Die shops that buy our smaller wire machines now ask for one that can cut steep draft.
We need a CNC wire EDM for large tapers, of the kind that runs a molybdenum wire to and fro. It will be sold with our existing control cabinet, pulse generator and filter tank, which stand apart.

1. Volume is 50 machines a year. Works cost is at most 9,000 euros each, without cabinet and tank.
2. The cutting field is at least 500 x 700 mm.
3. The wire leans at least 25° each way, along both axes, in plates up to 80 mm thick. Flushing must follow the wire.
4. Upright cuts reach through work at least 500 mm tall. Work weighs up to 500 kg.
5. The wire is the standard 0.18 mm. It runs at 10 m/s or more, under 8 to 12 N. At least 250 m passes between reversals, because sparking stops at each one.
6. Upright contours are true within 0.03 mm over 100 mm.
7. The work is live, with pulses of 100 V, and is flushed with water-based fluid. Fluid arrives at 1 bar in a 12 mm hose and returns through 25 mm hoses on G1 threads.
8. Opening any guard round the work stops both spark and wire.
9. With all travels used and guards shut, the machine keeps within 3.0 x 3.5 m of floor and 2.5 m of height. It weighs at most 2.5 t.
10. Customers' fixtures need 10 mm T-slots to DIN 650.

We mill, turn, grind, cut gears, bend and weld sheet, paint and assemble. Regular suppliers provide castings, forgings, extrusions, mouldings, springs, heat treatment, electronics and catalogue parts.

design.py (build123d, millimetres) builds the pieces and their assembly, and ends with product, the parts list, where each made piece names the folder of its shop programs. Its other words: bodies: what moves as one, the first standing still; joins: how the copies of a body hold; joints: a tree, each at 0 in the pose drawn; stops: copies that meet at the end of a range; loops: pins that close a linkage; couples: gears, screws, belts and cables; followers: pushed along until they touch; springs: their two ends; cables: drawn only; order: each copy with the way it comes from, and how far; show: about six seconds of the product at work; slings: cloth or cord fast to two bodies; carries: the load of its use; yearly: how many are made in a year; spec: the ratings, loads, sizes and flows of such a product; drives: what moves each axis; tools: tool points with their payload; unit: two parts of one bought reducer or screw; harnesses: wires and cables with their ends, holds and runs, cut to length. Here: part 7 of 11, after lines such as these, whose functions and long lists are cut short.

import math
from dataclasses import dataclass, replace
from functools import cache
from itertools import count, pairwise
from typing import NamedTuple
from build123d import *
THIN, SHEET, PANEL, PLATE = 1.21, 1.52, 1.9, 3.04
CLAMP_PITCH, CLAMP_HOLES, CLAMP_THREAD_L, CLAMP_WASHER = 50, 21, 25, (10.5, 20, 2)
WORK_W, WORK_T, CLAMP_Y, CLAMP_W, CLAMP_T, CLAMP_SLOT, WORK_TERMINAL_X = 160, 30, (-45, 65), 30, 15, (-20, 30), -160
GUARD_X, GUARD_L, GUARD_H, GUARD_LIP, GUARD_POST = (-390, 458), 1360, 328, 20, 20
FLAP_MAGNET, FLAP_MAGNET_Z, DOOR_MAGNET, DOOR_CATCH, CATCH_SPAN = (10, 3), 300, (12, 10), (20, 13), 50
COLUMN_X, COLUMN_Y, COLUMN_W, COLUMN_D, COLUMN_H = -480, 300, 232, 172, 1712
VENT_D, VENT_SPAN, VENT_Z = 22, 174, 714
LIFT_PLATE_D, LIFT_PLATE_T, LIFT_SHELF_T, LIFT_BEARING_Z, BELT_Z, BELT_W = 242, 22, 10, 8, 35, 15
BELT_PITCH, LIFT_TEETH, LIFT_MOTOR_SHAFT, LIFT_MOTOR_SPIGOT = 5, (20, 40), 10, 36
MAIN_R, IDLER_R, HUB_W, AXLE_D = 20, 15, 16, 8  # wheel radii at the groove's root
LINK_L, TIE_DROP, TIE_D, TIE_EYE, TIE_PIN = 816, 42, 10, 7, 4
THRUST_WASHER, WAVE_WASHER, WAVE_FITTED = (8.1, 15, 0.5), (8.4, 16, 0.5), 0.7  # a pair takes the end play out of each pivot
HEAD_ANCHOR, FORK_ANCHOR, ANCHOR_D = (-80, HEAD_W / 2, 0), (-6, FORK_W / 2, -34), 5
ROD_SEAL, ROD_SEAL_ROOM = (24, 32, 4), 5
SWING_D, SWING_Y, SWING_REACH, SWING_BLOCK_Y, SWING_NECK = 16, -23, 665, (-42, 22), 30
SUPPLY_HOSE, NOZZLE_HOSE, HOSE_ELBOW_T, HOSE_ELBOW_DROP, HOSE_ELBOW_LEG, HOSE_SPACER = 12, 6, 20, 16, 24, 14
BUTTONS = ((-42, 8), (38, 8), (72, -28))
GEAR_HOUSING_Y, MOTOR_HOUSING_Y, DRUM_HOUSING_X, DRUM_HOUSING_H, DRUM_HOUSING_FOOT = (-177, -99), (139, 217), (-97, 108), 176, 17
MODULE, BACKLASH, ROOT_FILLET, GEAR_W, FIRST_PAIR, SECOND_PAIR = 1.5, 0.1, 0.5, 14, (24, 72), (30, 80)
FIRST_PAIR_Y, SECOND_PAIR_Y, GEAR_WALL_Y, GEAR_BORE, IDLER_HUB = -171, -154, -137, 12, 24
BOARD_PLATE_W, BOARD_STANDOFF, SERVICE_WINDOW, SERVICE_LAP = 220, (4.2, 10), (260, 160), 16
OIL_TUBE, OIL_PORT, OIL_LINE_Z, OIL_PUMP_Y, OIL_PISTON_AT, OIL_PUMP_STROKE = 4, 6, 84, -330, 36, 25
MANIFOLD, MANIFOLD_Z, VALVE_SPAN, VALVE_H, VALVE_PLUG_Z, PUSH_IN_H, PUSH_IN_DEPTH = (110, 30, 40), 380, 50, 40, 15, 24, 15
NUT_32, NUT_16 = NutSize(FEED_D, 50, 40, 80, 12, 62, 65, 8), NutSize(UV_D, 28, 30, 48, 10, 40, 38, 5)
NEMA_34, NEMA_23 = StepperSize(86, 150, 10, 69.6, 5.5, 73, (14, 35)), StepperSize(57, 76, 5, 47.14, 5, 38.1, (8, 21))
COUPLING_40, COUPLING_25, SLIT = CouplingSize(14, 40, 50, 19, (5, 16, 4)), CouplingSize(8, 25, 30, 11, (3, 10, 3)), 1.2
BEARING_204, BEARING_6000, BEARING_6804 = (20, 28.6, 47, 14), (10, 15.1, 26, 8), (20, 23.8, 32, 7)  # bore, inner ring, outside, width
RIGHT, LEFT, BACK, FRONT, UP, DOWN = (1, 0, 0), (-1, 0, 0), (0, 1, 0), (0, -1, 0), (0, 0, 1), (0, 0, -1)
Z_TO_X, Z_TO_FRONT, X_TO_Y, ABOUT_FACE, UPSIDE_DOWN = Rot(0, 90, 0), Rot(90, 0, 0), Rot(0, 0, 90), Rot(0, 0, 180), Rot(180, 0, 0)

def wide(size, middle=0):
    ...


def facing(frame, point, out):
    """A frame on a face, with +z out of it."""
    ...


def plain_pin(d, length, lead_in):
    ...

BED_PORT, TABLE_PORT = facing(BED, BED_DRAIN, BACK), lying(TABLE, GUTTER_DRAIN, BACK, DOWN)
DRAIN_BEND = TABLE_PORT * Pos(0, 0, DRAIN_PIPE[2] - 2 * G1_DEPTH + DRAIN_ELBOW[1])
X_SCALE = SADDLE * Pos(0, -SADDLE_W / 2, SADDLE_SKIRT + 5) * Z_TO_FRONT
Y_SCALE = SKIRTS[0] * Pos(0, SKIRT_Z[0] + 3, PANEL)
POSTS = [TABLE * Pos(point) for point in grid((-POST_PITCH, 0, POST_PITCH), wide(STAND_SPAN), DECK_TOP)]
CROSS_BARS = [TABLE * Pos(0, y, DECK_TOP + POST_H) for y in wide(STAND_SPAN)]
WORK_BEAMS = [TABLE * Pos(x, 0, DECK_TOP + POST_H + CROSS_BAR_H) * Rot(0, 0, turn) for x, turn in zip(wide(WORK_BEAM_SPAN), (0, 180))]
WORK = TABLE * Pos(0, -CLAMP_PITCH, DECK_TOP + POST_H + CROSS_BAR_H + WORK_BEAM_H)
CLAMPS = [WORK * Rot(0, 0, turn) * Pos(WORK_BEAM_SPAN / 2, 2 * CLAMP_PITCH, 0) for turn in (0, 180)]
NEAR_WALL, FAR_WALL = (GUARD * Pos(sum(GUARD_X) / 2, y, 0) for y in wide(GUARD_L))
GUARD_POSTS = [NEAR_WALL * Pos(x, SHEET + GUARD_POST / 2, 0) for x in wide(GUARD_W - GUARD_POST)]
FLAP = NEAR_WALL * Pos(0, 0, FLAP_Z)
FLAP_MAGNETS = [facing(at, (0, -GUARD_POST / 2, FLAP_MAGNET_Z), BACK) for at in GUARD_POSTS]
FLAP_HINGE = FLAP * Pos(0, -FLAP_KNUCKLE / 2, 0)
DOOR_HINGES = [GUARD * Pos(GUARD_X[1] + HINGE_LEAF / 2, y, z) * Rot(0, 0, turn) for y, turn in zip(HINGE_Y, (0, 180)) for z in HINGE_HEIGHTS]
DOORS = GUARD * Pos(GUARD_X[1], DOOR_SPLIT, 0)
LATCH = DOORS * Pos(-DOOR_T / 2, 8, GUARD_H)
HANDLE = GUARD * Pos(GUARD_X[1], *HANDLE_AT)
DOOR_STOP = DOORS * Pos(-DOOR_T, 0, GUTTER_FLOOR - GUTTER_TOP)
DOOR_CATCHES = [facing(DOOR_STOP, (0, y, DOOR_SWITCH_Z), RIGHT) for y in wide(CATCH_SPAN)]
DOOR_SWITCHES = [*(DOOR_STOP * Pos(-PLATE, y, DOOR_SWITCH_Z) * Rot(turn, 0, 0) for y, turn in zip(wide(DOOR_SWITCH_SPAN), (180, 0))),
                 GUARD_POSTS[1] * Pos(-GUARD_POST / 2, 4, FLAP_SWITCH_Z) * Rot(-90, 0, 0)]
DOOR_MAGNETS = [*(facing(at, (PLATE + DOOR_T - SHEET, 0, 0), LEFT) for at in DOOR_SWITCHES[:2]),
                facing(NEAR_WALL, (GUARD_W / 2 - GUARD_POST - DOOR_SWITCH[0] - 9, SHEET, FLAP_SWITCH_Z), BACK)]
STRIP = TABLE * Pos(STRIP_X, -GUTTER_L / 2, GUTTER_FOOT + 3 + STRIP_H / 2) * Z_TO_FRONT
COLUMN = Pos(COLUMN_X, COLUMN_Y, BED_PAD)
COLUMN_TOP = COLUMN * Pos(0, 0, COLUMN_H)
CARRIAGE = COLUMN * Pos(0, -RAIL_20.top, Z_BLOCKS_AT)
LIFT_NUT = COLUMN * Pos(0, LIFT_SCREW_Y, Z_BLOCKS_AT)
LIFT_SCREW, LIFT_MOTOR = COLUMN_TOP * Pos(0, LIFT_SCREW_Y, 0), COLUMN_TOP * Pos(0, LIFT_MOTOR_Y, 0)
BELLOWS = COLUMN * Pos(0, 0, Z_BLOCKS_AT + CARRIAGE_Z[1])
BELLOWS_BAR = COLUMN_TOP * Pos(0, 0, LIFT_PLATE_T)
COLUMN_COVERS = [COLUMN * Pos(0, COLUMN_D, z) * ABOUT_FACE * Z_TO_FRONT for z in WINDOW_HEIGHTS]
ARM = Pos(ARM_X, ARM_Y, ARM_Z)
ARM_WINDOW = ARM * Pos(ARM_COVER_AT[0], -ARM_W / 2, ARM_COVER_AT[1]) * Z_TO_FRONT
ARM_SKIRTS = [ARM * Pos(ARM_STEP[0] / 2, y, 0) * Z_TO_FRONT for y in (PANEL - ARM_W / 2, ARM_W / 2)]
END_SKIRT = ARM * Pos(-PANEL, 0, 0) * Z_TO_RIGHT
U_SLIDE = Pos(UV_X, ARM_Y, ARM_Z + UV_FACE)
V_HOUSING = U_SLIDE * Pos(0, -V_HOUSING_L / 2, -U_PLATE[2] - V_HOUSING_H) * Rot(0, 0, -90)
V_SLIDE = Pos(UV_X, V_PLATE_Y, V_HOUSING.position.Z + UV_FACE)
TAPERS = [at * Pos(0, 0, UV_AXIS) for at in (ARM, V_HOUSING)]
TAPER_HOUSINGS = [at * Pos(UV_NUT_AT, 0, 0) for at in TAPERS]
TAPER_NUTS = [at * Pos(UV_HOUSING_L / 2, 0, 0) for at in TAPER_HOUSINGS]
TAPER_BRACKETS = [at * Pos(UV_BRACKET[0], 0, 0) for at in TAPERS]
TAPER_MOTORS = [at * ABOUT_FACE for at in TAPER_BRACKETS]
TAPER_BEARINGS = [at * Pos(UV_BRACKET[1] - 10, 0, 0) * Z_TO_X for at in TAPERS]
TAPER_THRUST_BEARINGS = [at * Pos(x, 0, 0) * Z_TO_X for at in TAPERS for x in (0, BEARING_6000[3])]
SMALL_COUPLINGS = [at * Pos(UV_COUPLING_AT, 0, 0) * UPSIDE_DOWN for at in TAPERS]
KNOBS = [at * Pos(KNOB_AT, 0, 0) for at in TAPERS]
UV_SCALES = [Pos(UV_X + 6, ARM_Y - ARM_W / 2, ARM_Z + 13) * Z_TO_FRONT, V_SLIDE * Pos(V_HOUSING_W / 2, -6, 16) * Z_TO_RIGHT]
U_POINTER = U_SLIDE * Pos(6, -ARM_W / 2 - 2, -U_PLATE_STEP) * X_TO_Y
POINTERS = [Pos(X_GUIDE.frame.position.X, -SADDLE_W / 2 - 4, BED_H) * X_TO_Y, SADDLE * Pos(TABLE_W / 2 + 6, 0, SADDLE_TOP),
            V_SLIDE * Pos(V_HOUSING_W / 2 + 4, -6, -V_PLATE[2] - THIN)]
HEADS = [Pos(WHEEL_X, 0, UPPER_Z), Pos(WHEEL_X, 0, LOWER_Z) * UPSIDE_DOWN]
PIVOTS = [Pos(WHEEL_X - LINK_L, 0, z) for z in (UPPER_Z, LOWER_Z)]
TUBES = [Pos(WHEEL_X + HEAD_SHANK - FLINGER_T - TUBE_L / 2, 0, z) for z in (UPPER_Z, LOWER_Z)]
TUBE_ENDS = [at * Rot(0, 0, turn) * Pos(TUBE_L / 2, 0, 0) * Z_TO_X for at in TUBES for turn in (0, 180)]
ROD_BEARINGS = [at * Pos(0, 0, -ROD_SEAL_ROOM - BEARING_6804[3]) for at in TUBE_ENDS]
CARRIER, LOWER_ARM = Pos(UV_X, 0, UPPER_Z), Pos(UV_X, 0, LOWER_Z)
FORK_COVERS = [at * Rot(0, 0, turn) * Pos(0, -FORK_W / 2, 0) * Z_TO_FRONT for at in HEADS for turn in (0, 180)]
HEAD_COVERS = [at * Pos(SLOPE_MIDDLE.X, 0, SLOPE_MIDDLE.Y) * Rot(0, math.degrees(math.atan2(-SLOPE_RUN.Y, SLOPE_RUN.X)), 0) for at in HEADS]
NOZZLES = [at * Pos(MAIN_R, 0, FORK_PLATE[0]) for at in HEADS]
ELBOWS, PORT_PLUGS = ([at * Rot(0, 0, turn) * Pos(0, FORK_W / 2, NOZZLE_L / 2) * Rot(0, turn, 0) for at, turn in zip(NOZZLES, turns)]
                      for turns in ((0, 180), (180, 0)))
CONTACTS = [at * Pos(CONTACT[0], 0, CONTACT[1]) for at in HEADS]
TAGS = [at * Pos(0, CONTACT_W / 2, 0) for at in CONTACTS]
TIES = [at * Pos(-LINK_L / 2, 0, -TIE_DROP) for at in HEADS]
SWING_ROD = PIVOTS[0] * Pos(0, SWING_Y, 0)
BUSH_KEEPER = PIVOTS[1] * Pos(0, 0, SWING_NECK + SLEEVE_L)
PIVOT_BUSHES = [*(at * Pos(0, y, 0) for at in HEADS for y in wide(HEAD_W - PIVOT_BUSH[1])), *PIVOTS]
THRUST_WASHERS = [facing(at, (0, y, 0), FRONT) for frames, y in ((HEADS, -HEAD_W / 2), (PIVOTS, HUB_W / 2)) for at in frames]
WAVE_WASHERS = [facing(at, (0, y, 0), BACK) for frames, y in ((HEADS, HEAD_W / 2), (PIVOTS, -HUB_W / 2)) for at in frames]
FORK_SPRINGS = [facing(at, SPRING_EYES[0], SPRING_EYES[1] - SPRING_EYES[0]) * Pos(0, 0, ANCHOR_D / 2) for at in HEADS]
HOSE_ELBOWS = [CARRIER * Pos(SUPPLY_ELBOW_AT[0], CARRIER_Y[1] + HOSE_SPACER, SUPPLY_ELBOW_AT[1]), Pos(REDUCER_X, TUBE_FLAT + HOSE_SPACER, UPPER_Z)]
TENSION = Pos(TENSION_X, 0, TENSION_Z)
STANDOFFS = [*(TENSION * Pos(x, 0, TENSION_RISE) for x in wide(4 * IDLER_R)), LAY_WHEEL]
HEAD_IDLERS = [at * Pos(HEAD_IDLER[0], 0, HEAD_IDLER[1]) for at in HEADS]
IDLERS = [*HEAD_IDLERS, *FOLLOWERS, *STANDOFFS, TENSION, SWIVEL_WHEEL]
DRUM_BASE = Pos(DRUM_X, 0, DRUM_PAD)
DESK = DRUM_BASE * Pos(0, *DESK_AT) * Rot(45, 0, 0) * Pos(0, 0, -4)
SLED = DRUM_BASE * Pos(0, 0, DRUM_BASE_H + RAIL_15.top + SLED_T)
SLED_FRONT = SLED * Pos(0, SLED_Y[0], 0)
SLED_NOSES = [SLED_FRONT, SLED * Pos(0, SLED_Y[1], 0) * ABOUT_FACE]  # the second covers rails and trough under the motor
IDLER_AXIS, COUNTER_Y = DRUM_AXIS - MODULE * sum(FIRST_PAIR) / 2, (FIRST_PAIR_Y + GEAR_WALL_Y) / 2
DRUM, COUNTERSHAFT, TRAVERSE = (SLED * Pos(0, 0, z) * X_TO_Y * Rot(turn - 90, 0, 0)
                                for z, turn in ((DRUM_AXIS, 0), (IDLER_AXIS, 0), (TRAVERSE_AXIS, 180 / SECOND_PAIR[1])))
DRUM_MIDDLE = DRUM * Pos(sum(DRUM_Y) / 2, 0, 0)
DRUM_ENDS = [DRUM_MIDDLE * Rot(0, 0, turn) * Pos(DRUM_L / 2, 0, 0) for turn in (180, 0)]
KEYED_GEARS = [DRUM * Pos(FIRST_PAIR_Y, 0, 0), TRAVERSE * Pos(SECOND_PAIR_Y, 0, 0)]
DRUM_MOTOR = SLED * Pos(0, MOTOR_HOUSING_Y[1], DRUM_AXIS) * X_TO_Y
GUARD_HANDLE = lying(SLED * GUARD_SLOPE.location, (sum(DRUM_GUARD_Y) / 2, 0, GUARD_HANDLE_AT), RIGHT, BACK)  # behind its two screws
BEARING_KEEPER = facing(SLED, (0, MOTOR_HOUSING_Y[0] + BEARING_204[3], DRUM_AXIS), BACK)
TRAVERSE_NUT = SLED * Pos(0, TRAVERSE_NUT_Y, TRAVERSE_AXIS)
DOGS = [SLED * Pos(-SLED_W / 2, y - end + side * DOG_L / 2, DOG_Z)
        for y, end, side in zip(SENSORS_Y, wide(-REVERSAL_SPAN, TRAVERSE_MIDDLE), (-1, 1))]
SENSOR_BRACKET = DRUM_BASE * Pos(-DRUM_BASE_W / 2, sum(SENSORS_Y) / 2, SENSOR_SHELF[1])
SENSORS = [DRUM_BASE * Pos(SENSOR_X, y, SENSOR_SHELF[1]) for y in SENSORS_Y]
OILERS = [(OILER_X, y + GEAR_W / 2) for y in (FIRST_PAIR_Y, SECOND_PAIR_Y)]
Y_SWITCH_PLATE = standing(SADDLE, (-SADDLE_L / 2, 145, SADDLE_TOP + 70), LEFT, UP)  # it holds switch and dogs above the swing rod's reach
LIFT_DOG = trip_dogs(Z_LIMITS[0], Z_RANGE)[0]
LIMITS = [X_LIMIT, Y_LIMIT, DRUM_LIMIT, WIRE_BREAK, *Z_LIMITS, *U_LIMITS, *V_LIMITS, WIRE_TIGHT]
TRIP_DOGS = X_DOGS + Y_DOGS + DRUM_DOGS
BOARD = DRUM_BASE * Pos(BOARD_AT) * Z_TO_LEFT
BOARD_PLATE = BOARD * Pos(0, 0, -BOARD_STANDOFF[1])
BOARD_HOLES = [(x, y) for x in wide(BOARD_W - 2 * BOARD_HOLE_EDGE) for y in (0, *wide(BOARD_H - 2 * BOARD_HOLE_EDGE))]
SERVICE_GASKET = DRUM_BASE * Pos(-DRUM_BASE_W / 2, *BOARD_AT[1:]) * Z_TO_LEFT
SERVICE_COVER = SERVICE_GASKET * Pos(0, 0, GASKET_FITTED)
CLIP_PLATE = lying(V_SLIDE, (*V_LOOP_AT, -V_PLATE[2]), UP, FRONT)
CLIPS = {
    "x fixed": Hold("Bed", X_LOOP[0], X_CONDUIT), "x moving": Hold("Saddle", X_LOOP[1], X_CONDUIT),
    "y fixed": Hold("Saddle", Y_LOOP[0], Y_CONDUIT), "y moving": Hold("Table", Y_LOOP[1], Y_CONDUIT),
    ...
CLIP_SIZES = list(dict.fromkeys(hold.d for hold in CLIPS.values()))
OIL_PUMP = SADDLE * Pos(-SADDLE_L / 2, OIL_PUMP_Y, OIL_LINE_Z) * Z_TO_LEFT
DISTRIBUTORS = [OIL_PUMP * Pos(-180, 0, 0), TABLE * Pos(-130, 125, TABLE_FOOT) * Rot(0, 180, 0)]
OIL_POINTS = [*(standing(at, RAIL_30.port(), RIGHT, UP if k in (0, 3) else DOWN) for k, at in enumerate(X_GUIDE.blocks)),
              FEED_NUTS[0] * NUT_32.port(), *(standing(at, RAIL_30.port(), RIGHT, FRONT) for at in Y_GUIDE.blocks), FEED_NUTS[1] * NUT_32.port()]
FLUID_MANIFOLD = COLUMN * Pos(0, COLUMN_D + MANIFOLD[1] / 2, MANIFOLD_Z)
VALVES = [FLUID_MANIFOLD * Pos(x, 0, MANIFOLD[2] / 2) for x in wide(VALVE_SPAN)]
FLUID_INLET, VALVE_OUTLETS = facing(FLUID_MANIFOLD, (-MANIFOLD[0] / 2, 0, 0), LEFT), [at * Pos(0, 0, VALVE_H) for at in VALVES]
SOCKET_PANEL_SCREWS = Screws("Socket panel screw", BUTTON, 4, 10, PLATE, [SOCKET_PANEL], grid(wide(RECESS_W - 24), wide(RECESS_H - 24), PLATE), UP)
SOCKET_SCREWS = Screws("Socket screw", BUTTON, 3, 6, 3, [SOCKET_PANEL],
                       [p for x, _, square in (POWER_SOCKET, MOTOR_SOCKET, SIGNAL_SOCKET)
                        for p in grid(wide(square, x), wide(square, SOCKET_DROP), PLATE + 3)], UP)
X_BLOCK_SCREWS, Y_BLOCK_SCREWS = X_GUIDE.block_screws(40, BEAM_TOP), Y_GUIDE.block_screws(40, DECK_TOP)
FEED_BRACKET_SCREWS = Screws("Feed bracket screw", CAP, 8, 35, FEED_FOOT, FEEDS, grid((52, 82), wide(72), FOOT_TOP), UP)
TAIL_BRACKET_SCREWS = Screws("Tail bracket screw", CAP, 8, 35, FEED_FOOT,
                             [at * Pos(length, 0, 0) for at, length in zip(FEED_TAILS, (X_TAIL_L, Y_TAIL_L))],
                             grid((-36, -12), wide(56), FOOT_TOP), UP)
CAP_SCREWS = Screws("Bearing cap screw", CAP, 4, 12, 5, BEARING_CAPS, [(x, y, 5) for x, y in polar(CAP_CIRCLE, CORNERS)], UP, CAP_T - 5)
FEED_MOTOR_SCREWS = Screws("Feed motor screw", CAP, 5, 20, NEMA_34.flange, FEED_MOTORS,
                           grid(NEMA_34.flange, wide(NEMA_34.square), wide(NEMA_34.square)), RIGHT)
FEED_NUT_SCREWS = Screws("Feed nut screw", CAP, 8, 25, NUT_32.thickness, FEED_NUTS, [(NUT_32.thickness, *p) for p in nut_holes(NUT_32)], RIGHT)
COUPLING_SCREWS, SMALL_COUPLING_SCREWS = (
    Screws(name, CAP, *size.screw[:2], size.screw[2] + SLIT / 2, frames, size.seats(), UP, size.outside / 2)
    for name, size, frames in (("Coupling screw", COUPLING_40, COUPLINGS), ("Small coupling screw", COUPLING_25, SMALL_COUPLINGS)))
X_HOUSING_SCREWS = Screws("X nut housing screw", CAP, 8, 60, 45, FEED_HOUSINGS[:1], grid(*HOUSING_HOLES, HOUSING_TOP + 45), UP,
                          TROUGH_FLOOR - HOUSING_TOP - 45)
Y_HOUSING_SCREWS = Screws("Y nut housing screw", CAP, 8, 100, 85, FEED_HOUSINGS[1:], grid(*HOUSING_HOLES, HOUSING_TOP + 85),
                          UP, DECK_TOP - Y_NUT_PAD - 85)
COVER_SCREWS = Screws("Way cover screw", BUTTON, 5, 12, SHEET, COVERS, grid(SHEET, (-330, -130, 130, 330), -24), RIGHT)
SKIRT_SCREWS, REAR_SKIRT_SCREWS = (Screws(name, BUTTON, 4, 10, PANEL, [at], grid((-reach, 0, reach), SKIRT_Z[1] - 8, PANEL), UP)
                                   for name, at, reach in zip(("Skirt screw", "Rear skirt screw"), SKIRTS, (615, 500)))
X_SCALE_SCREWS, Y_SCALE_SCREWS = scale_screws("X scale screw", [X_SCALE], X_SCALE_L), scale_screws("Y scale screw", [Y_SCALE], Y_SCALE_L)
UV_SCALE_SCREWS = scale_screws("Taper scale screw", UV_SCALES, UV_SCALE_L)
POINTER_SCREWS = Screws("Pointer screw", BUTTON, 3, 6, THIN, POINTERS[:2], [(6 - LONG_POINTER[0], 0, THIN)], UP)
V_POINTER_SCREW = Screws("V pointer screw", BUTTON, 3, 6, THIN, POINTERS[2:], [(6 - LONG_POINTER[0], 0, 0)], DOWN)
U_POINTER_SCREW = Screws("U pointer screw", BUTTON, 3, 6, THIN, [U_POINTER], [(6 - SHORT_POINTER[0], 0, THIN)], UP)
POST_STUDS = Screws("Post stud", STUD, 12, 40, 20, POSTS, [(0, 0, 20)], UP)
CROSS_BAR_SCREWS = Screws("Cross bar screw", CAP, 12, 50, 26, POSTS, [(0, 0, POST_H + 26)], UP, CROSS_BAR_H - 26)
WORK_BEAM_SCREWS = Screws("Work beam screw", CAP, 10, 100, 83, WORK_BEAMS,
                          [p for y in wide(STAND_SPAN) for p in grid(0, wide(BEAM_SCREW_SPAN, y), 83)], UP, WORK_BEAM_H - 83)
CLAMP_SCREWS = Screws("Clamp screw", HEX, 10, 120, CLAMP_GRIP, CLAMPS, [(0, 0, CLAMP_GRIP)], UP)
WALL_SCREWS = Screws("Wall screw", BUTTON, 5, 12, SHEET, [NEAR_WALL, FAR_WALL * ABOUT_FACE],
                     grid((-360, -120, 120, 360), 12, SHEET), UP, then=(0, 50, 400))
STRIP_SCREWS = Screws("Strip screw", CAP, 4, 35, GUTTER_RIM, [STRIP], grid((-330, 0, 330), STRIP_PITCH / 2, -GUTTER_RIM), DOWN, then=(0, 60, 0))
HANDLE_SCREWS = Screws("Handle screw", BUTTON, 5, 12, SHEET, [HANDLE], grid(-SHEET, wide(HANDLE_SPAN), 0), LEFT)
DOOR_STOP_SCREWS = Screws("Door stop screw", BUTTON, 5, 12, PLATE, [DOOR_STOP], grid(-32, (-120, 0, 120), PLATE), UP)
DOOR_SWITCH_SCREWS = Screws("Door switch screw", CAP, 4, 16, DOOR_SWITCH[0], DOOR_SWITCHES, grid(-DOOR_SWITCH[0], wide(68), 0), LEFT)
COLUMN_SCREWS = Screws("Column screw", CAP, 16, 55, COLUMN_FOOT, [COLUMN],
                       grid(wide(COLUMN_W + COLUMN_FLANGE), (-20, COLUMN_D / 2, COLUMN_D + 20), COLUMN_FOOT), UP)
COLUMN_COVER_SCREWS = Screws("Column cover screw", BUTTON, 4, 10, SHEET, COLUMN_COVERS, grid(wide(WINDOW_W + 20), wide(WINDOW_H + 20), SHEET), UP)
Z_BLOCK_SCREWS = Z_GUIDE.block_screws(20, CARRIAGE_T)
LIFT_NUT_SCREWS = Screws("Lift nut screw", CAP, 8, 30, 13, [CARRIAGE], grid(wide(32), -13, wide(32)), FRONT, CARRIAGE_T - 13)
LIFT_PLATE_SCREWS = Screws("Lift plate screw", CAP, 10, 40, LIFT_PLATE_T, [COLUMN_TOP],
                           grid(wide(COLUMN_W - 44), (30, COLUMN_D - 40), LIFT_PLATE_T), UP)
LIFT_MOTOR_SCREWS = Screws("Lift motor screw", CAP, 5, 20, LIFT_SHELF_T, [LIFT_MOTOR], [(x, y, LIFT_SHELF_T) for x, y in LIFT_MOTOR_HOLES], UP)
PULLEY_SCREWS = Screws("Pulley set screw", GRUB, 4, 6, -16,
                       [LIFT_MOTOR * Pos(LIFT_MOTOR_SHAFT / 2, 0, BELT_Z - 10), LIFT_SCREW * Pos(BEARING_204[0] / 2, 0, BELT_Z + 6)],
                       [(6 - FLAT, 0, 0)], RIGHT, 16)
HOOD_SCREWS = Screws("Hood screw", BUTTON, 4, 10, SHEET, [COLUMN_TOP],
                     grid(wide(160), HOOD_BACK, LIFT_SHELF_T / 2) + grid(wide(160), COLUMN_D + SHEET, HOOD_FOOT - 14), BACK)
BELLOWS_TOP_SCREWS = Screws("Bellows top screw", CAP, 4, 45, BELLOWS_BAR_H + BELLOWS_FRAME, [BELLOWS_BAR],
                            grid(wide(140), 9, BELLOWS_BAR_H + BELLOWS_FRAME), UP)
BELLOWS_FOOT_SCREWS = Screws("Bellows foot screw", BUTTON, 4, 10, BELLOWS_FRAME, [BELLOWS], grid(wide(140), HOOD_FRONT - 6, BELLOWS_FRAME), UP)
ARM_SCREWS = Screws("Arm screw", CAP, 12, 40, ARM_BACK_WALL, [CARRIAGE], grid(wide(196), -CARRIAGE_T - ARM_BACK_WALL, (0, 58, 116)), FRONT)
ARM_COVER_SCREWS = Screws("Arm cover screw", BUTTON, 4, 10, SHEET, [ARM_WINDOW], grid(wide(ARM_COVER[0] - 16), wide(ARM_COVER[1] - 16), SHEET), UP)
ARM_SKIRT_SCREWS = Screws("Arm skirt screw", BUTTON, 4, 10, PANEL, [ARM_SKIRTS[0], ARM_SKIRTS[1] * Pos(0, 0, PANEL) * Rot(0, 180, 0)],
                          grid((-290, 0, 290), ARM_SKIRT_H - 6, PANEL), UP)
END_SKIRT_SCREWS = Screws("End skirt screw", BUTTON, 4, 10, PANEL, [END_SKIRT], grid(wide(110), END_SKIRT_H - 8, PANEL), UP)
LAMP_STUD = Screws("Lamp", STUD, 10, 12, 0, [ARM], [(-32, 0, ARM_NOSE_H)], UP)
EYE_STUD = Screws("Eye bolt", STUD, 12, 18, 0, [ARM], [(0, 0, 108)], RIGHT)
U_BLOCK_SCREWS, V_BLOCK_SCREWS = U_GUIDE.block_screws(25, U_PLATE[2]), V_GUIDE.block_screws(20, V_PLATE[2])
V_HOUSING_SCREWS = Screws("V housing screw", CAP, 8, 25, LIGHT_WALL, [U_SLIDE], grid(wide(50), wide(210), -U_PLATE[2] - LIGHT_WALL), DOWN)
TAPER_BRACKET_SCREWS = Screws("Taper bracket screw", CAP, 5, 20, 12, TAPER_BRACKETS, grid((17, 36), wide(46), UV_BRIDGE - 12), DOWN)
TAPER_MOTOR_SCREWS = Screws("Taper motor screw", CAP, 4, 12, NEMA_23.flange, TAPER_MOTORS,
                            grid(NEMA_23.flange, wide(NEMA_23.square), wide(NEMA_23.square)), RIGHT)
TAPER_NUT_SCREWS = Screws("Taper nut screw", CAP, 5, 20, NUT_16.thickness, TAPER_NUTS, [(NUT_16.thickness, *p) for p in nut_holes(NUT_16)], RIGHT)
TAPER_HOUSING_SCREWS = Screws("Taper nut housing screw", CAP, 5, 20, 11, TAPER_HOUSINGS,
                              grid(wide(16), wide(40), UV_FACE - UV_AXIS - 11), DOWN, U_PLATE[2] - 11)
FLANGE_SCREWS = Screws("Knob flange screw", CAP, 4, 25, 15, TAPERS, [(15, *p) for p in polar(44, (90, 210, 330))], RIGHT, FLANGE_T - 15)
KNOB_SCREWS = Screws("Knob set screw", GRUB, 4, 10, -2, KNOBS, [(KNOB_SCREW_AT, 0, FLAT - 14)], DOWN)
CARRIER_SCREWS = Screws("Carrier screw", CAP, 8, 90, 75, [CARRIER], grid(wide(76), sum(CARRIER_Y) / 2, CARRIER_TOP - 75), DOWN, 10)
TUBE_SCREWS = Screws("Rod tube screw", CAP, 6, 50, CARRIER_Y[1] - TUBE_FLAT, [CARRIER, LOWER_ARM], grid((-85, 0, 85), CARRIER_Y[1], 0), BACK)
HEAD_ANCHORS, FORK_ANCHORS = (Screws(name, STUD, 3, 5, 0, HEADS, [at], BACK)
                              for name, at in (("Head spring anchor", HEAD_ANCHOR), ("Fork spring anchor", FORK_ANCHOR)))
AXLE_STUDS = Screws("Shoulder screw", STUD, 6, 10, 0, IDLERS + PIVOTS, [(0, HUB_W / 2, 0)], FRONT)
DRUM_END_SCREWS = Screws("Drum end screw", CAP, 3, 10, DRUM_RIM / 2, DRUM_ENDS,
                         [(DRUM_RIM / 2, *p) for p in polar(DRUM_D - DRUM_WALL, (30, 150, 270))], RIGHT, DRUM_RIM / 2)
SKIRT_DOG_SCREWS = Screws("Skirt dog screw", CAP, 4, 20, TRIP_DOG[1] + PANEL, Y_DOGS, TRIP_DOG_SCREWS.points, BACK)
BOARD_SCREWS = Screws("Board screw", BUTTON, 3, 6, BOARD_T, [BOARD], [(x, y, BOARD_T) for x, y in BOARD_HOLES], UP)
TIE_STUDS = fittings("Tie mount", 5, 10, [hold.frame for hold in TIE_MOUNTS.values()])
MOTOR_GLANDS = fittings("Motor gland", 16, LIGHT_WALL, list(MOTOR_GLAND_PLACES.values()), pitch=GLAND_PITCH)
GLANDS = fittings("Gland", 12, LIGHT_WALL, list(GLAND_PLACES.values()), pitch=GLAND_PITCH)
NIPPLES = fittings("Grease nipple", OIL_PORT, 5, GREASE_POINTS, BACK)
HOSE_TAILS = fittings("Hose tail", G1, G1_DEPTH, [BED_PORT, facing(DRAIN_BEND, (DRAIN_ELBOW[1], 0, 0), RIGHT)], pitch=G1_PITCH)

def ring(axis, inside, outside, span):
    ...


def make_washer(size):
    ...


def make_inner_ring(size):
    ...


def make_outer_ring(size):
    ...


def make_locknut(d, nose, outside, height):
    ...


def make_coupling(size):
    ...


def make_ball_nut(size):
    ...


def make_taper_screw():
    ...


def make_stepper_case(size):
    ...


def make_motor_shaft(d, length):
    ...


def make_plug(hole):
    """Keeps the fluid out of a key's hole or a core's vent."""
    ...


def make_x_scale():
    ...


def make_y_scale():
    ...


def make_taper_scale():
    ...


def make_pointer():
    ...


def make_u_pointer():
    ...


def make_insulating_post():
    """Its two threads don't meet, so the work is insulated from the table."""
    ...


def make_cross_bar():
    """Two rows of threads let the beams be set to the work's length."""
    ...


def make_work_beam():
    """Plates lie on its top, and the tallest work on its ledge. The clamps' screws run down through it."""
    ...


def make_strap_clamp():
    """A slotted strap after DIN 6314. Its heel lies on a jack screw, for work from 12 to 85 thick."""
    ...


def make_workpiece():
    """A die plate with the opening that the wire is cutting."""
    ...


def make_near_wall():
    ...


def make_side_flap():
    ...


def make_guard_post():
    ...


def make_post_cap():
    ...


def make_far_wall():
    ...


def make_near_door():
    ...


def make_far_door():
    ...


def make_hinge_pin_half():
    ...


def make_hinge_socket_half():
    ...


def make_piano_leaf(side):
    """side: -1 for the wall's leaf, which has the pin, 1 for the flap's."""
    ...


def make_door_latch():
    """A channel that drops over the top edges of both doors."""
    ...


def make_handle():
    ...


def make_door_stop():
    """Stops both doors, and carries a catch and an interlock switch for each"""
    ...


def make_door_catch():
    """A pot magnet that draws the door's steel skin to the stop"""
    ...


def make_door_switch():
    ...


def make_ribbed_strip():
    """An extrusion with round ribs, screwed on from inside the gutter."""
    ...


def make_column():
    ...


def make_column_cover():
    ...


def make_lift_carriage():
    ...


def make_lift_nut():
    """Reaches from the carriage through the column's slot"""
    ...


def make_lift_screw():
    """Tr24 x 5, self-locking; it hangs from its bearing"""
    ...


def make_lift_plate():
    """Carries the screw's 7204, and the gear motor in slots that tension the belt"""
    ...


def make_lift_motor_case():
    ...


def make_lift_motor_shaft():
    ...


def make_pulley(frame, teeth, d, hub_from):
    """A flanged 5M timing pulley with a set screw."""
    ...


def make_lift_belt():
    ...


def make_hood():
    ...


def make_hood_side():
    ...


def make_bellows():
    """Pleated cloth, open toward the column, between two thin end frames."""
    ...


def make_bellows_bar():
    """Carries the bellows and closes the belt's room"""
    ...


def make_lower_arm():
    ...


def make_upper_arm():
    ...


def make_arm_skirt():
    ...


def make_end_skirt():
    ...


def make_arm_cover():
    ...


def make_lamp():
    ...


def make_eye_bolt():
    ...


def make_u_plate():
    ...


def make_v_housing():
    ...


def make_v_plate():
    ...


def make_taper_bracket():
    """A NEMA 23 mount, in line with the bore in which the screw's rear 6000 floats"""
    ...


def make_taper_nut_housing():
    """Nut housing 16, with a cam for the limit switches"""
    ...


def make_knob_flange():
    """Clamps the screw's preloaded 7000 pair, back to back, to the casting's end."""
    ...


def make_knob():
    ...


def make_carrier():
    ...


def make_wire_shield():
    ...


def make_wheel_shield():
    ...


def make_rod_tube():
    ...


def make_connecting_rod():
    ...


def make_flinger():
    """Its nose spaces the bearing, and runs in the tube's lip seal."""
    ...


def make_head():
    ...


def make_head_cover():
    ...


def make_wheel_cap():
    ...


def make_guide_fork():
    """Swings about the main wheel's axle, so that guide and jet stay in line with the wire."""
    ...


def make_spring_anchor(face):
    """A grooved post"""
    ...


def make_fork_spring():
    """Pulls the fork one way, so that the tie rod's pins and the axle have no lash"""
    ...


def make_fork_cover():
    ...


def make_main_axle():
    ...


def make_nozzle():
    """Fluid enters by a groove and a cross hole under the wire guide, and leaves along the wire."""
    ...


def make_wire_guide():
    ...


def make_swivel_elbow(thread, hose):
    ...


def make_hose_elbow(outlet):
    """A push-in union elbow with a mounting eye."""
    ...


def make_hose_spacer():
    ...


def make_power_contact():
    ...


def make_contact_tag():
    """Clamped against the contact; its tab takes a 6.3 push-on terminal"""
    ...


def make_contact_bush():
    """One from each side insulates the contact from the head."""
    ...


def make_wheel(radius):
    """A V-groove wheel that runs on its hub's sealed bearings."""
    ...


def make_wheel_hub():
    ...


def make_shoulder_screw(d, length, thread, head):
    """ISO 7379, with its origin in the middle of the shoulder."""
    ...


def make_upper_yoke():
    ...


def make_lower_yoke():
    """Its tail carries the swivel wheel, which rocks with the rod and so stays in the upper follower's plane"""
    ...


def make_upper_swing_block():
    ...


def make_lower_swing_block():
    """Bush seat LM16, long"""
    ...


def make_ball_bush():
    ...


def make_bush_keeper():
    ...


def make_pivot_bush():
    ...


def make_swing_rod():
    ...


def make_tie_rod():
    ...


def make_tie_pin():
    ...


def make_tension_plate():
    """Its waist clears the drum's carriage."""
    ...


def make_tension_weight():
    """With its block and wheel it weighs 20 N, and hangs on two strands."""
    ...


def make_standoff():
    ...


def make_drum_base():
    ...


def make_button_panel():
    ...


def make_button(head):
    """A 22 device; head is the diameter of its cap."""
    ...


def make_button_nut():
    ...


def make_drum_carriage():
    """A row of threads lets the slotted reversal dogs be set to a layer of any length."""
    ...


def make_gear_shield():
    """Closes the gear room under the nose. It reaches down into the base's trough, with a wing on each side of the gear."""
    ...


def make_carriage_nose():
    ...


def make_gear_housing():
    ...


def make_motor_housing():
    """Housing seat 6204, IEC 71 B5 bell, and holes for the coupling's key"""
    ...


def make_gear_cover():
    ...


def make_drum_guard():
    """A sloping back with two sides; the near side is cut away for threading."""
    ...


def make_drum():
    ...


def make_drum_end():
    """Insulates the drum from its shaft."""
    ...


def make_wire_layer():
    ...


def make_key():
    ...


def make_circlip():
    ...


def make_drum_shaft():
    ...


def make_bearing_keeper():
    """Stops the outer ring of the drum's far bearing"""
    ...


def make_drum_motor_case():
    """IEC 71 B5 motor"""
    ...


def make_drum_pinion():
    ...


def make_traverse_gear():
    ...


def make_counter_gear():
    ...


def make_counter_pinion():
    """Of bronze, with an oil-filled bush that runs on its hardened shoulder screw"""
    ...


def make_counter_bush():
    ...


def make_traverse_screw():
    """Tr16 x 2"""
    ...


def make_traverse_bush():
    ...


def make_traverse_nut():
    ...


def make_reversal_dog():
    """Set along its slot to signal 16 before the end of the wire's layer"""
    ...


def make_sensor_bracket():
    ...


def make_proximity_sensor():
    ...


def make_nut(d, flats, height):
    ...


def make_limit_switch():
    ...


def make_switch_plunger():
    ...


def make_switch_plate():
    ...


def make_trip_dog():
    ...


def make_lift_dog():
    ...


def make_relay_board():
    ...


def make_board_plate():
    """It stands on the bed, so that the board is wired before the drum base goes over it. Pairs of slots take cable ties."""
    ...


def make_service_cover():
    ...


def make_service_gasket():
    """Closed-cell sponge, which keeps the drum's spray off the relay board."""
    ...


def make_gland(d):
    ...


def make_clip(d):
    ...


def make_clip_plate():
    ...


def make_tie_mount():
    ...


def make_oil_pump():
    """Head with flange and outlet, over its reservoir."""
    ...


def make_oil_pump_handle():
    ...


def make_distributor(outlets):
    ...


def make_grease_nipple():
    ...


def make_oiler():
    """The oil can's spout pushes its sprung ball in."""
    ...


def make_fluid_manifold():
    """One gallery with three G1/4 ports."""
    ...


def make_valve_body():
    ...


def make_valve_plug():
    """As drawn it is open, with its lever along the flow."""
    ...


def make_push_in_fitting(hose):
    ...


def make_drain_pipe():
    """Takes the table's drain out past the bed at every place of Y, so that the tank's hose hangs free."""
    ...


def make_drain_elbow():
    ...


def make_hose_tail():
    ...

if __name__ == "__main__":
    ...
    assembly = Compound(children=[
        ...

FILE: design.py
        X_SCALE * make_x_scale(),  # X scale-1
        Y_SCALE * make_y_scale(),  # Y scale-1
        *[at * make_taper_scale() for at in UV_SCALES],  # Taper scale
        *[at * make_pointer() for at in POINTERS],  # Pointer
        U_POINTER * make_u_pointer(),  # U pointer-1
        *[at * make_insulating_post() for at in POSTS],  # Insulating post
        *[at * make_cross_bar() for at in CROSS_BARS],  # Cross bar
        *[at * make_work_beam() for at in WORK_BEAMS],  # Work beam
        *[at * make_strap_clamp() for at in CLAMPS],  # Strap clamp
        *[at * Pos(0, 0, WORK_T + CLAMP_T) * make_washer(CLAMP_WASHER) for at in CLAMPS],  # Clamp washer
        WORK * make_workpiece(),  # Workpiece-1
        NEAR_WALL * make_near_wall(),  # Near wall-1
        FAR_WALL * make_far_wall(),  # Far wall-1
        *[at * make_guard_post() for at in GUARD_POSTS],  # Guard post
        *[at * Pos(0, 0, GUARD_H) * make_post_cap() for at in GUARD_POSTS],  # Post cap
        *[at * plain_pin(*FLAP_MAGNET, 0.2) for at in FLAP_MAGNETS],  # Flap magnet
        FLAP * make_side_flap(),  # Side flap-1
        FLAP_HINGE * make_piano_leaf(-1),  # Piano hinge wall leaf-1
        FLAP_HINGE * make_piano_leaf(1),  # Piano hinge flap leaf-1
        DOORS * make_near_door(),  # Near door-1
        DOORS * make_far_door(),  # Far door-1
        *[at * make_hinge_pin_half() for at in DOOR_HINGES],  # Hinge pin half
        *[at * make_hinge_socket_half() for at in DOOR_HINGES],  # Hinge socket half
        LATCH * make_door_latch(),  # Door latch-1
        HANDLE * make_handle(),  # Door handle-1
        DOOR_STOP * make_door_stop(),  # Door stop-1
        *[at * make_door_catch() for at in DOOR_CATCHES],  # Door catch
        *[at * make_door_switch() for at in DOOR_SWITCHES],  # Door switch
        *[at * plain_pin(*DOOR_MAGNET, 0.2) for at in DOOR_MAGNETS],  # Door magnet
        STRIP * make_ribbed_strip(),  # Ribbed strip-1
        COLUMN * make_column(),  # Column-1
        *[facing(COLUMN, (x, 0, VENT_Z), FRONT) * make_plug(VENT_D) for x in wide(VENT_SPAN)],  # Vent plug
        *[at * make_column_cover() for at in COLUMN_COVERS],  # Column cover
        CARRIAGE * make_lift_carriage(),  # Lift carriage-1
        LIFT_NUT * make_lift_nut(),  # Lift nut-1
        LIFT_SCREW * make_lift_screw(),  # Lift screw-1
        COLUMN_TOP * make_lift_plate(),  # Lift plate-1
        LIFT_MOTOR * make_lift_motor_case(),  # Lift motor case-1
        LIFT_MOTOR * make_lift_motor_shaft(),  # Lift motor shaft-1
        LIFT_MOTOR * make_pulley(LIFT_MOTOR, LIFT_TEETH[0], LIFT_MOTOR_SHAFT, LIFT_SHELF_T + 6),  # Motor pulley-1
        LIFT_SCREW * make_pulley(LIFT_SCREW, LIFT_TEETH[1], BEARING_204[0], LIFT_PLATE_T),  # Screw pulley-1
        LIFT_SCREW * Pos(0, 0, BELT_Z) * make_lift_belt(),  # Lift belt-1
        COLUMN_TOP * make_hood(),  # Hood-1
        *[COLUMN_TOP * Pos(x, 0, 0) * make_hood_side() for x in wide(COLUMN_W - SHEET)],  # Hood side
        BELLOWS * make_bellows(),  # Bellows-1
        BELLOWS_BAR * make_bellows_bar(),  # Bellows bar-1
        LOWER_ARM * make_lower_arm(),  # Lower arm-1
        ARM * make_upper_arm(),  # Upper arm-1
        ARM_WINDOW * make_arm_cover(),  # Arm cover-1
        *[at * make_arm_skirt() for at in ARM_SKIRTS],  # Arm skirt
        END_SKIRT * make_end_skirt(),  # End skirt-1

        ARM * Pos(LAMP_STUD.points[0]) * make_lamp(),  # Lamp-1
        ARM * Pos(EYE_STUD.points[0]) * make_eye_bolt(),  # Eye bolt-1
        U_SLIDE * make_u_plate(),  # U plate-1
        V_HOUSING * make_v_housing(),  # V housing-1
        V_SLIDE * make_v_plate(),  # V plate-1
        *[at * make_taper_screw() for at in TAPERS],  # Taper ball screw
        *[at * make_ball_nut(NUT_16) for at in TAPER_NUTS],  # Taper ball nut
        *[at * make_taper_nut_housing() for at in TAPER_HOUSINGS],  # Taper nut housing
        *[at * make_taper_bracket() for at in TAPER_BRACKETS],  # Taper bracket
        *[at * make_inner_ring(BEARING_6000) for at in TAPER_BEARINGS],  # Small bearing inner
        *[at * make_outer_ring(BEARING_6000) for at in TAPER_BEARINGS],  # Small bearing outer
        *[at * make_inner_ring(BEARING_6000) for at in TAPER_THRUST_BEARINGS],  # Small thrust bearing inner
        *[at * make_outer_ring(BEARING_6000) for at in TAPER_THRUST_BEARINGS],  # Small thrust bearing outer
        *[at * make_coupling(COUPLING_25) for at in SMALL_COUPLINGS],  # Small coupling
        *[at * make_stepper_case(NEMA_23) for at in TAPER_MOTORS],  # Taper motor case
        *[at * make_motor_shaft(*NEMA_23.shaft) for at in TAPER_MOTORS],  # Taper motor shaft
        *[at * make_knob_flange() for at in TAPERS],  # Knob flange
        *[at * Pos(2 * BEARING_6000[3], 0, 0) * Z_TO_X * make_locknut(10, 14, 18, 8) for at in TAPERS],  # Small locknut
        *[at * make_knob() for at in KNOBS],  # Knob
        CARRIER * make_carrier(),  # Carrier-1
        CARRIER * make_wire_shield(),  # Wire shield-1
        PIVOTS[0] * make_wheel_shield(),  # Wheel shield-1
        *[at * make_rod_tube() for at in TUBES],  # Rod tube
        *[at * make_connecting_rod() for at in TUBES],  # Connecting rod
        *[at * make_inner_ring(BEARING_6804) for at in ROD_BEARINGS],  # Rod bearing inner
        *[at * make_outer_ring(BEARING_6804) for at in ROD_BEARINGS],  # Rod bearing outer
        *[at * UPSIDE_DOWN * make_washer(ROD_SEAL) for at in TUBE_ENDS],  # Rod seal
        *[at * make_flinger() for at in TUBE_ENDS],  # Flinger
        *[at * make_head() for at in HEADS],  # Head
        *[at * make_head_cover() for at in HEAD_COVERS],  # Head cover
        *[at * make_wheel_cap() for at in HEAD_IDLERS],  # Wheel cap
        *[at * make_guide_fork() for at in HEADS],  # Guide fork
        *[at * make_fork_cover() for at in FORK_COVERS],  # Fork cover
        *[at * make_main_axle() for at in HEADS],  # Main axle
        *[at * make_washer(THRUST_WASHER) for at in THRUST_WASHERS],  # Thrust washer
        *[at * make_washer(WAVE_WASHER) for at in WAVE_WASHERS],  # Wave washer
        *[at * make_spring_anchor(HEAD_ANCHOR[1]) for at in HEAD_ANCHORS.seats()],  # Head spring anchor
        *[at * make_spring_anchor(FORK_ANCHOR[1]) for at in FORK_ANCHORS.seats()],  # Fork spring anchor
        *[at * make_fork_spring() for at in FORK_SPRINGS],  # Fork spring
        *[at * make_wheel(MAIN_R) for at in HEADS],  # Main wheel
        *[at * make_wheel_hub() for at in HEADS],  # Main wheel hub
        *[at * make_wheel(IDLER_R) for at in IDLERS],  # Idler wheel
        *[at * make_wheel_hub() for at in IDLERS],  # Idler wheel hub
        *[at * make_shoulder_screw(AXLE_D, HUB_W, 6, 13) for at in AXLE_STUDS.frames],  # Shoulder screw
        *[at * make_nozzle() for at in NOZZLES],  # Nozzle
        *[at * make_wire_guide() for at in NOZZLES],  # Wire guide
        *[at * make_swivel_elbow(5, NOZZLE_HOSE) for at in ELBOWS],  # Nozzle elbow
        HOSE_ELBOWS[0] * make_hose_elbow(SUPPLY_HOSE),  # Supply elbow-1
        HOSE_ELBOWS[1] * make_hose_elbow(NOZZLE_HOSE),  # Reducing elbow-1
        *[at * make_hose_spacer() for at in HOSE_ELBOWS],  # Hose spacer
        *[at * make_power_contact() for at in CONTACTS],  # Power contact
        *[at * make_contact_tag() for at in TAGS],  # Contact tag
        *[at * Rot(0, 0, turn) * make_contact_bush() for at in CONTACTS for turn in (0, 180)],  # Contact bush
        PIVOTS[0] * make_upper_yoke(),  # Upper yoke-1
        PIVOTS[1] * make_lower_yoke(),  # Lower yoke-1
        PIVOTS[0] * make_upper_swing_block(),  # Upper swing block-1
        PIVOTS[1] * make_lower_swing_block(),  # Lower swing block-1
        BUSH_KEEPER * Pos(0, SWING_Y, 0) * make_ball_bush(),  # Ball bush-1
        BUSH_KEEPER * make_bush_keeper(),  # Bush keeper-1
        *[at * make_pivot_bush() for at in PIVOT_BUSHES],  # Pivot bush
        SWING_ROD * make_swing_rod(),  # Swing rod-1
        *[at * make_tie_rod() for at in TIES],  # Tie rod
        *[at * Pos(x, HUB_W / 2, 0) * Z_TO_FRONT * make_tie_pin() for at in TIES for x in wide(LINK_L)],  # Tie pin
        TENSION * make_tension_plate(),  # Tension plate-1
        TENSION * make_tension_weight(),  # Tension weight-1
        *[at * make_standoff() for at in STANDOFFS],  # Standoff
        DRUM_BASE * make_drum_base(),  # Drum base-1
        DESK * make_button_panel(),  # Button panel-1
        DESK * Pos(*BUTTONS[0], PANEL) * make_button(23),  # Start button-1
        DESK * Pos(*BUTTONS[1], PANEL) * make_button(23),  # Stop button-1
        DESK * Pos(*BUTTONS[2], PANEL) * make_button(36),  # Emergency stop-1
        *[DESK * Pos(x, y, 0) * make_button_nut() for x, y in BUTTONS],  # Button nut
        SLED * make_drum_carriage(),  # Drum carriage-1
        *[at * make_carriage_nose() for at in SLED_NOSES],  # Carriage nose
        SLED_FRONT * make_gear_shield(),  # Gear shield-1
        BEARING_KEEPER * make_bearing_keeper(),  # Bearing keeper-1
        SLED * make_gear_housing(),  # Gear housing-1
        SLED * make_motor_housing(),  # Motor housing-1
        SLED_FRONT * make_gear_cover(),  # Gear cover-1
        SLED * make_drum_guard(),  # Drum guard-1
        GUARD_HANDLE * make_handle(),  # Guard handle-1
        DRUM_MIDDLE * make_drum(),  # Drum-1
        *[at * make_drum_end() for at in DRUM_ENDS],  # Drum end
        *DRUM_END_SCREWS.placed(),  # Drum end screw
        DRUM_MIDDLE * make_wire_layer(),  # Wire layer-1
        DRUM * make_drum_shaft(),  # Drum shaft-1
        DRUM_MOTOR * make_drum_motor_case(),  # Drum motor case-1
        DRUM_MOTOR * make_motor_shaft(14, 30),  # Drum motor shaft-1
        KEYED_GEARS[0] * make_drum_pinion(),  # Drum pinion-1
        COUNTERSHAFT * Pos(FIRST_PAIR_Y, 0, 0) * Rot(180 / FIRST_PAIR[1], 0, 0) * make_counter_gear(),  # Counter gear-1
        COUNTERSHAFT * Pos(SECOND_PAIR_Y, 0, 0) * make_counter_pinion(),  # Counter pinion-1
        COUNTERSHAFT * make_counter_bush(),  # Counter bush-1
        *[SLED * Pos(x, y, DRUM_HOUSING_H) * make_oiler() for x, y in OILERS],  # Oiler
        SLED * Pos(0, COUNTER_Y, IDLER_AXIS) * make_shoulder_screw(GEAR_BORE, GEAR_WALL_Y - FIRST_PAIR_Y, 10, 18),  # Countershaft-1
        KEYED_GEARS[1] * make_traverse_gear(),  # Traverse gear-1
        *[at * make_key() for at in KEYED_GEARS],  # Key
        *[at * make_circlip() for at in KEYED_GEARS],  # Circlip
        TRAVERSE * make_traverse_screw(),  # Traverse screw-1
        TRAVERSE * Pos(GEAR_WALL_Y, 0, 0) * make_traverse_bush(),  # Traverse bush-1
        TRAVERSE_NUT * make_traverse_nut(),  # Traverse nut-1
        *[at * make_reversal_dog() for at in DOGS],  # Reversal dog
        SENSOR_BRACKET * make_sensor_bracket(),  # Sensor bracket-1
        *[at * make_proximity_sensor() for at in SENSORS],  # Proximity sensor
        *[at * Pos(0, 0, z) * make_nut(12, 18, 6) for z in (0, -PANEL - 6) for at in SENSORS],  # Sensor nut
        *[at * make_limit_switch() for at in LIMITS],  # Limit switch
        *[at * make_switch_plunger() for at in LIMITS],  # Switch plunger
        Y_SWITCH_PLATE * make_switch_plate(),  # Switch plate-1
        *[at * make_trip_dog() for at in TRIP_DOGS],  # Trip dog
        LIFT_DOG * make_lift_dog(),  # Lift dog-1
        *[at * Pos(0, 0, -SKIRT_DOG_SCREWS.grip) * UPSIDE_DOWN * make_nut(4, 7, 3.2) for at in SKIRT_DOG_SCREWS.seats()],  # Skirt dog nut
        BOARD * make_relay_board(),  # Relay board-1
        BOARD_PLATE * make_board_plate(),  # Board plate-1
        *[BOARD_PLATE * Pos(x, y, 0) * ring("z", BOARD_SCREWS.d, BOARD_STANDOFF[0], (0, BOARD_STANDOFF[1])) for x, y in BOARD_HOLES],  # Board standoff
        SERVICE_COVER * make_service_cover(),  # Service cover-1
        SERVICE_GASKET * make_service_gasket(),  # Service gasket-1
        *[at * make_gland(MOTOR_GLANDS.d) for at in MOTOR_GLANDS.frames],  # Motor gland
        *[at * make_gland(GLANDS.d) for at in GLANDS.frames],  # Gland
        *[hold.frame * make_clip(hold.d) for hold in CLIPS.values() if hold.d == CLIP_SIZES[0]],  # Clip 21
        *[hold.frame * make_clip(hold.d) for hold in CLIPS.values() if hold.d == CLIP_SIZES[1]],  # Clip 16
        *[hold.frame * make_clip(hold.d) for hold in CLIPS.values() if hold.d == CLIP_SIZES[2]],  # Clip 19
        *[hold.frame * make_clip(hold.d) for hold in CLIPS.values() if hold.d == CLIP_SIZES[3]],  # Clip 12
        CLIP_PLATE * make_clip_plate(),  # Clip plate-1
        *[at * make_tie_mount() for at in TIE_STUDS.frames],  # Tie mount
        OIL_PUMP * make_oil_pump(),  # Oil pump-1
        OIL_PUMP * make_oil_pump_handle(),  # Oil pump handle-1
        DISTRIBUTORS[0] * make_distributor(6),  # Saddle distributor-1
        DISTRIBUTORS[1] * make_distributor(5),  # Table distributor-1
        *[at * make_swivel_elbow(OIL_PORT, OIL_TUBE) for at in OIL_POINTS],  # Oil elbow
        *[at * make_grease_nipple() for at in NIPPLES.seats()],  # Grease nipple
        FLUID_MANIFOLD * make_fluid_manifold(),  # Fluid manifold-1
        *[at * make_valve_body() for at in VALVES],  # Valve body
        *[at * Pos(0, 0, VALVE_PLUG_Z) * make_valve_plug() for at in VALVES],  # Valve plug
        *[at * make_push_in_fitting(SUPPLY_HOSE) for at in (FLUID_INLET, VALVE_OUTLETS[0])],  # Supply fitting
        VALVE_OUTLETS[1] * make_push_in_fitting(NOZZLE_HOSE),  # Nozzle fitting-1
        *[at * make_hose_tail() for at in HOSE_TAILS.frames],  # Hose tail
        TABLE_PORT * make_drain_pipe(),  # Drain pipe-1
        DRAIN_BEND * make_drain_elbow(),  # Drain elbow-1
        *SOCKET_PANEL_SCREWS.placed(),  # Socket panel screw
        *SOCKET_SCREWS.placed(),  # Socket screw
        *X_BLOCK_SCREWS.placed(),  # X block screw
        *Y_BLOCK_SCREWS.placed(),  # Y block screw
        *FEED_BRACKET_SCREWS.placed(),  # Feed bracket screw
        *TAIL_BRACKET_SCREWS.placed(),  # Tail bracket screw
        *CAP_SCREWS.placed(),  # Bearing cap screw
        *FEED_MOTOR_SCREWS.placed(),  # Feed motor screw
        *FEED_NUT_SCREWS.placed(),  # Feed nut screw
        *COUPLING_SCREWS.placed(),  # Coupling screw
        *SMALL_COUPLING_SCREWS.placed(),  # Small coupling screw
        *X_HOUSING_SCREWS.placed(),  # X nut housing screw
        *Y_HOUSING_SCREWS.placed(),  # Y nut housing screw
        *COVER_SCREWS.placed(),  # Way cover screw
        *SKIRT_SCREWS.placed(),  # Skirt screw
        *X_SCALE_SCREWS.placed(),  # X scale screw
        *Y_SCALE_SCREWS.placed(),  # Y scale screw
        *UV_SCALE_SCREWS.placed(),  # Taper scale screw
        *POINTER_SCREWS.placed(),  # Pointer screw
        *V_POINTER_SCREW.placed(),  # V pointer screw
        *U_POINTER_SCREW.placed(),  # U pointer screw
        *POST_STUDS.placed(),  # Post stud
        *CROSS_BAR_SCREWS.placed(),  # Cross bar screw
        *WORK_BEAM_SCREWS.placed(),  # Work beam screw
        *CLAMP_SCREWS.placed(),  # Clamp screw
        *WALL_SCREWS.placed(),  # Wall screw
        *STRIP_SCREWS.placed(),  # Strip screw
        *HANDLE_SCREWS.placed(),  # Handle screw
        *DOOR_STOP_SCREWS.placed(),  # Door stop screw
        *DOOR_SWITCH_SCREWS.placed(),  # Door switch screw
        *COLUMN_SCREWS.placed(),  # Column screw
        *COLUMN_COVER_SCREWS.placed(),  # Column cover screw
        *Z_BLOCK_SCREWS.placed(),  # Z block screw
        *LIFT_NUT_SCREWS.placed(),  # Lift nut screw
        *LIFT_PLATE_SCREWS.placed(),  # Lift plate screw
        *LIFT_MOTOR_SCREWS.placed(),  # Lift motor screw
        *PULLEY_SCREWS.placed(),  # Pulley set screw
        *HOOD_SCREWS.placed(),  # Hood screw
        *BELLOWS_TOP_SCREWS.placed(),  # Bellows top screw
        *BELLOWS_FOOT_SCREWS.placed(),  # Bellows foot screw
        *ARM_SCREWS.placed(),  # Arm screw
        *ARM_COVER_SCREWS.placed(),  # Arm cover screw
        *ARM_SKIRT_SCREWS.placed(),  # Arm skirt screw
        *END_SKIRT_SCREWS.placed(),  # End skirt screw
        *U_BLOCK_SCREWS.placed(),  # U block screw
        *V_BLOCK_SCREWS.placed(),  # V block screw
        *V_HOUSING_SCREWS.placed(),  # V housing screw
        *TAPER_BRACKET_SCREWS.placed(),  # Taper bracket screw
        *TAPER_MOTOR_SCREWS.placed(),  # Taper motor screw
        *TAPER_NUT_SCREWS.placed(),  # Taper nut screw
        *TAPER_HOUSING_SCREWS.placed(),  # Taper nut housing screw
        *FLANGE_SCREWS.placed(),  # Knob flange screw
        *KNOB_SCREWS.placed(),  # Knob set screw
        *CARRIER_SCREWS.placed(),  # Carrier screw
        *TUBE_SCREWS.placed(),  # Rod tube screw
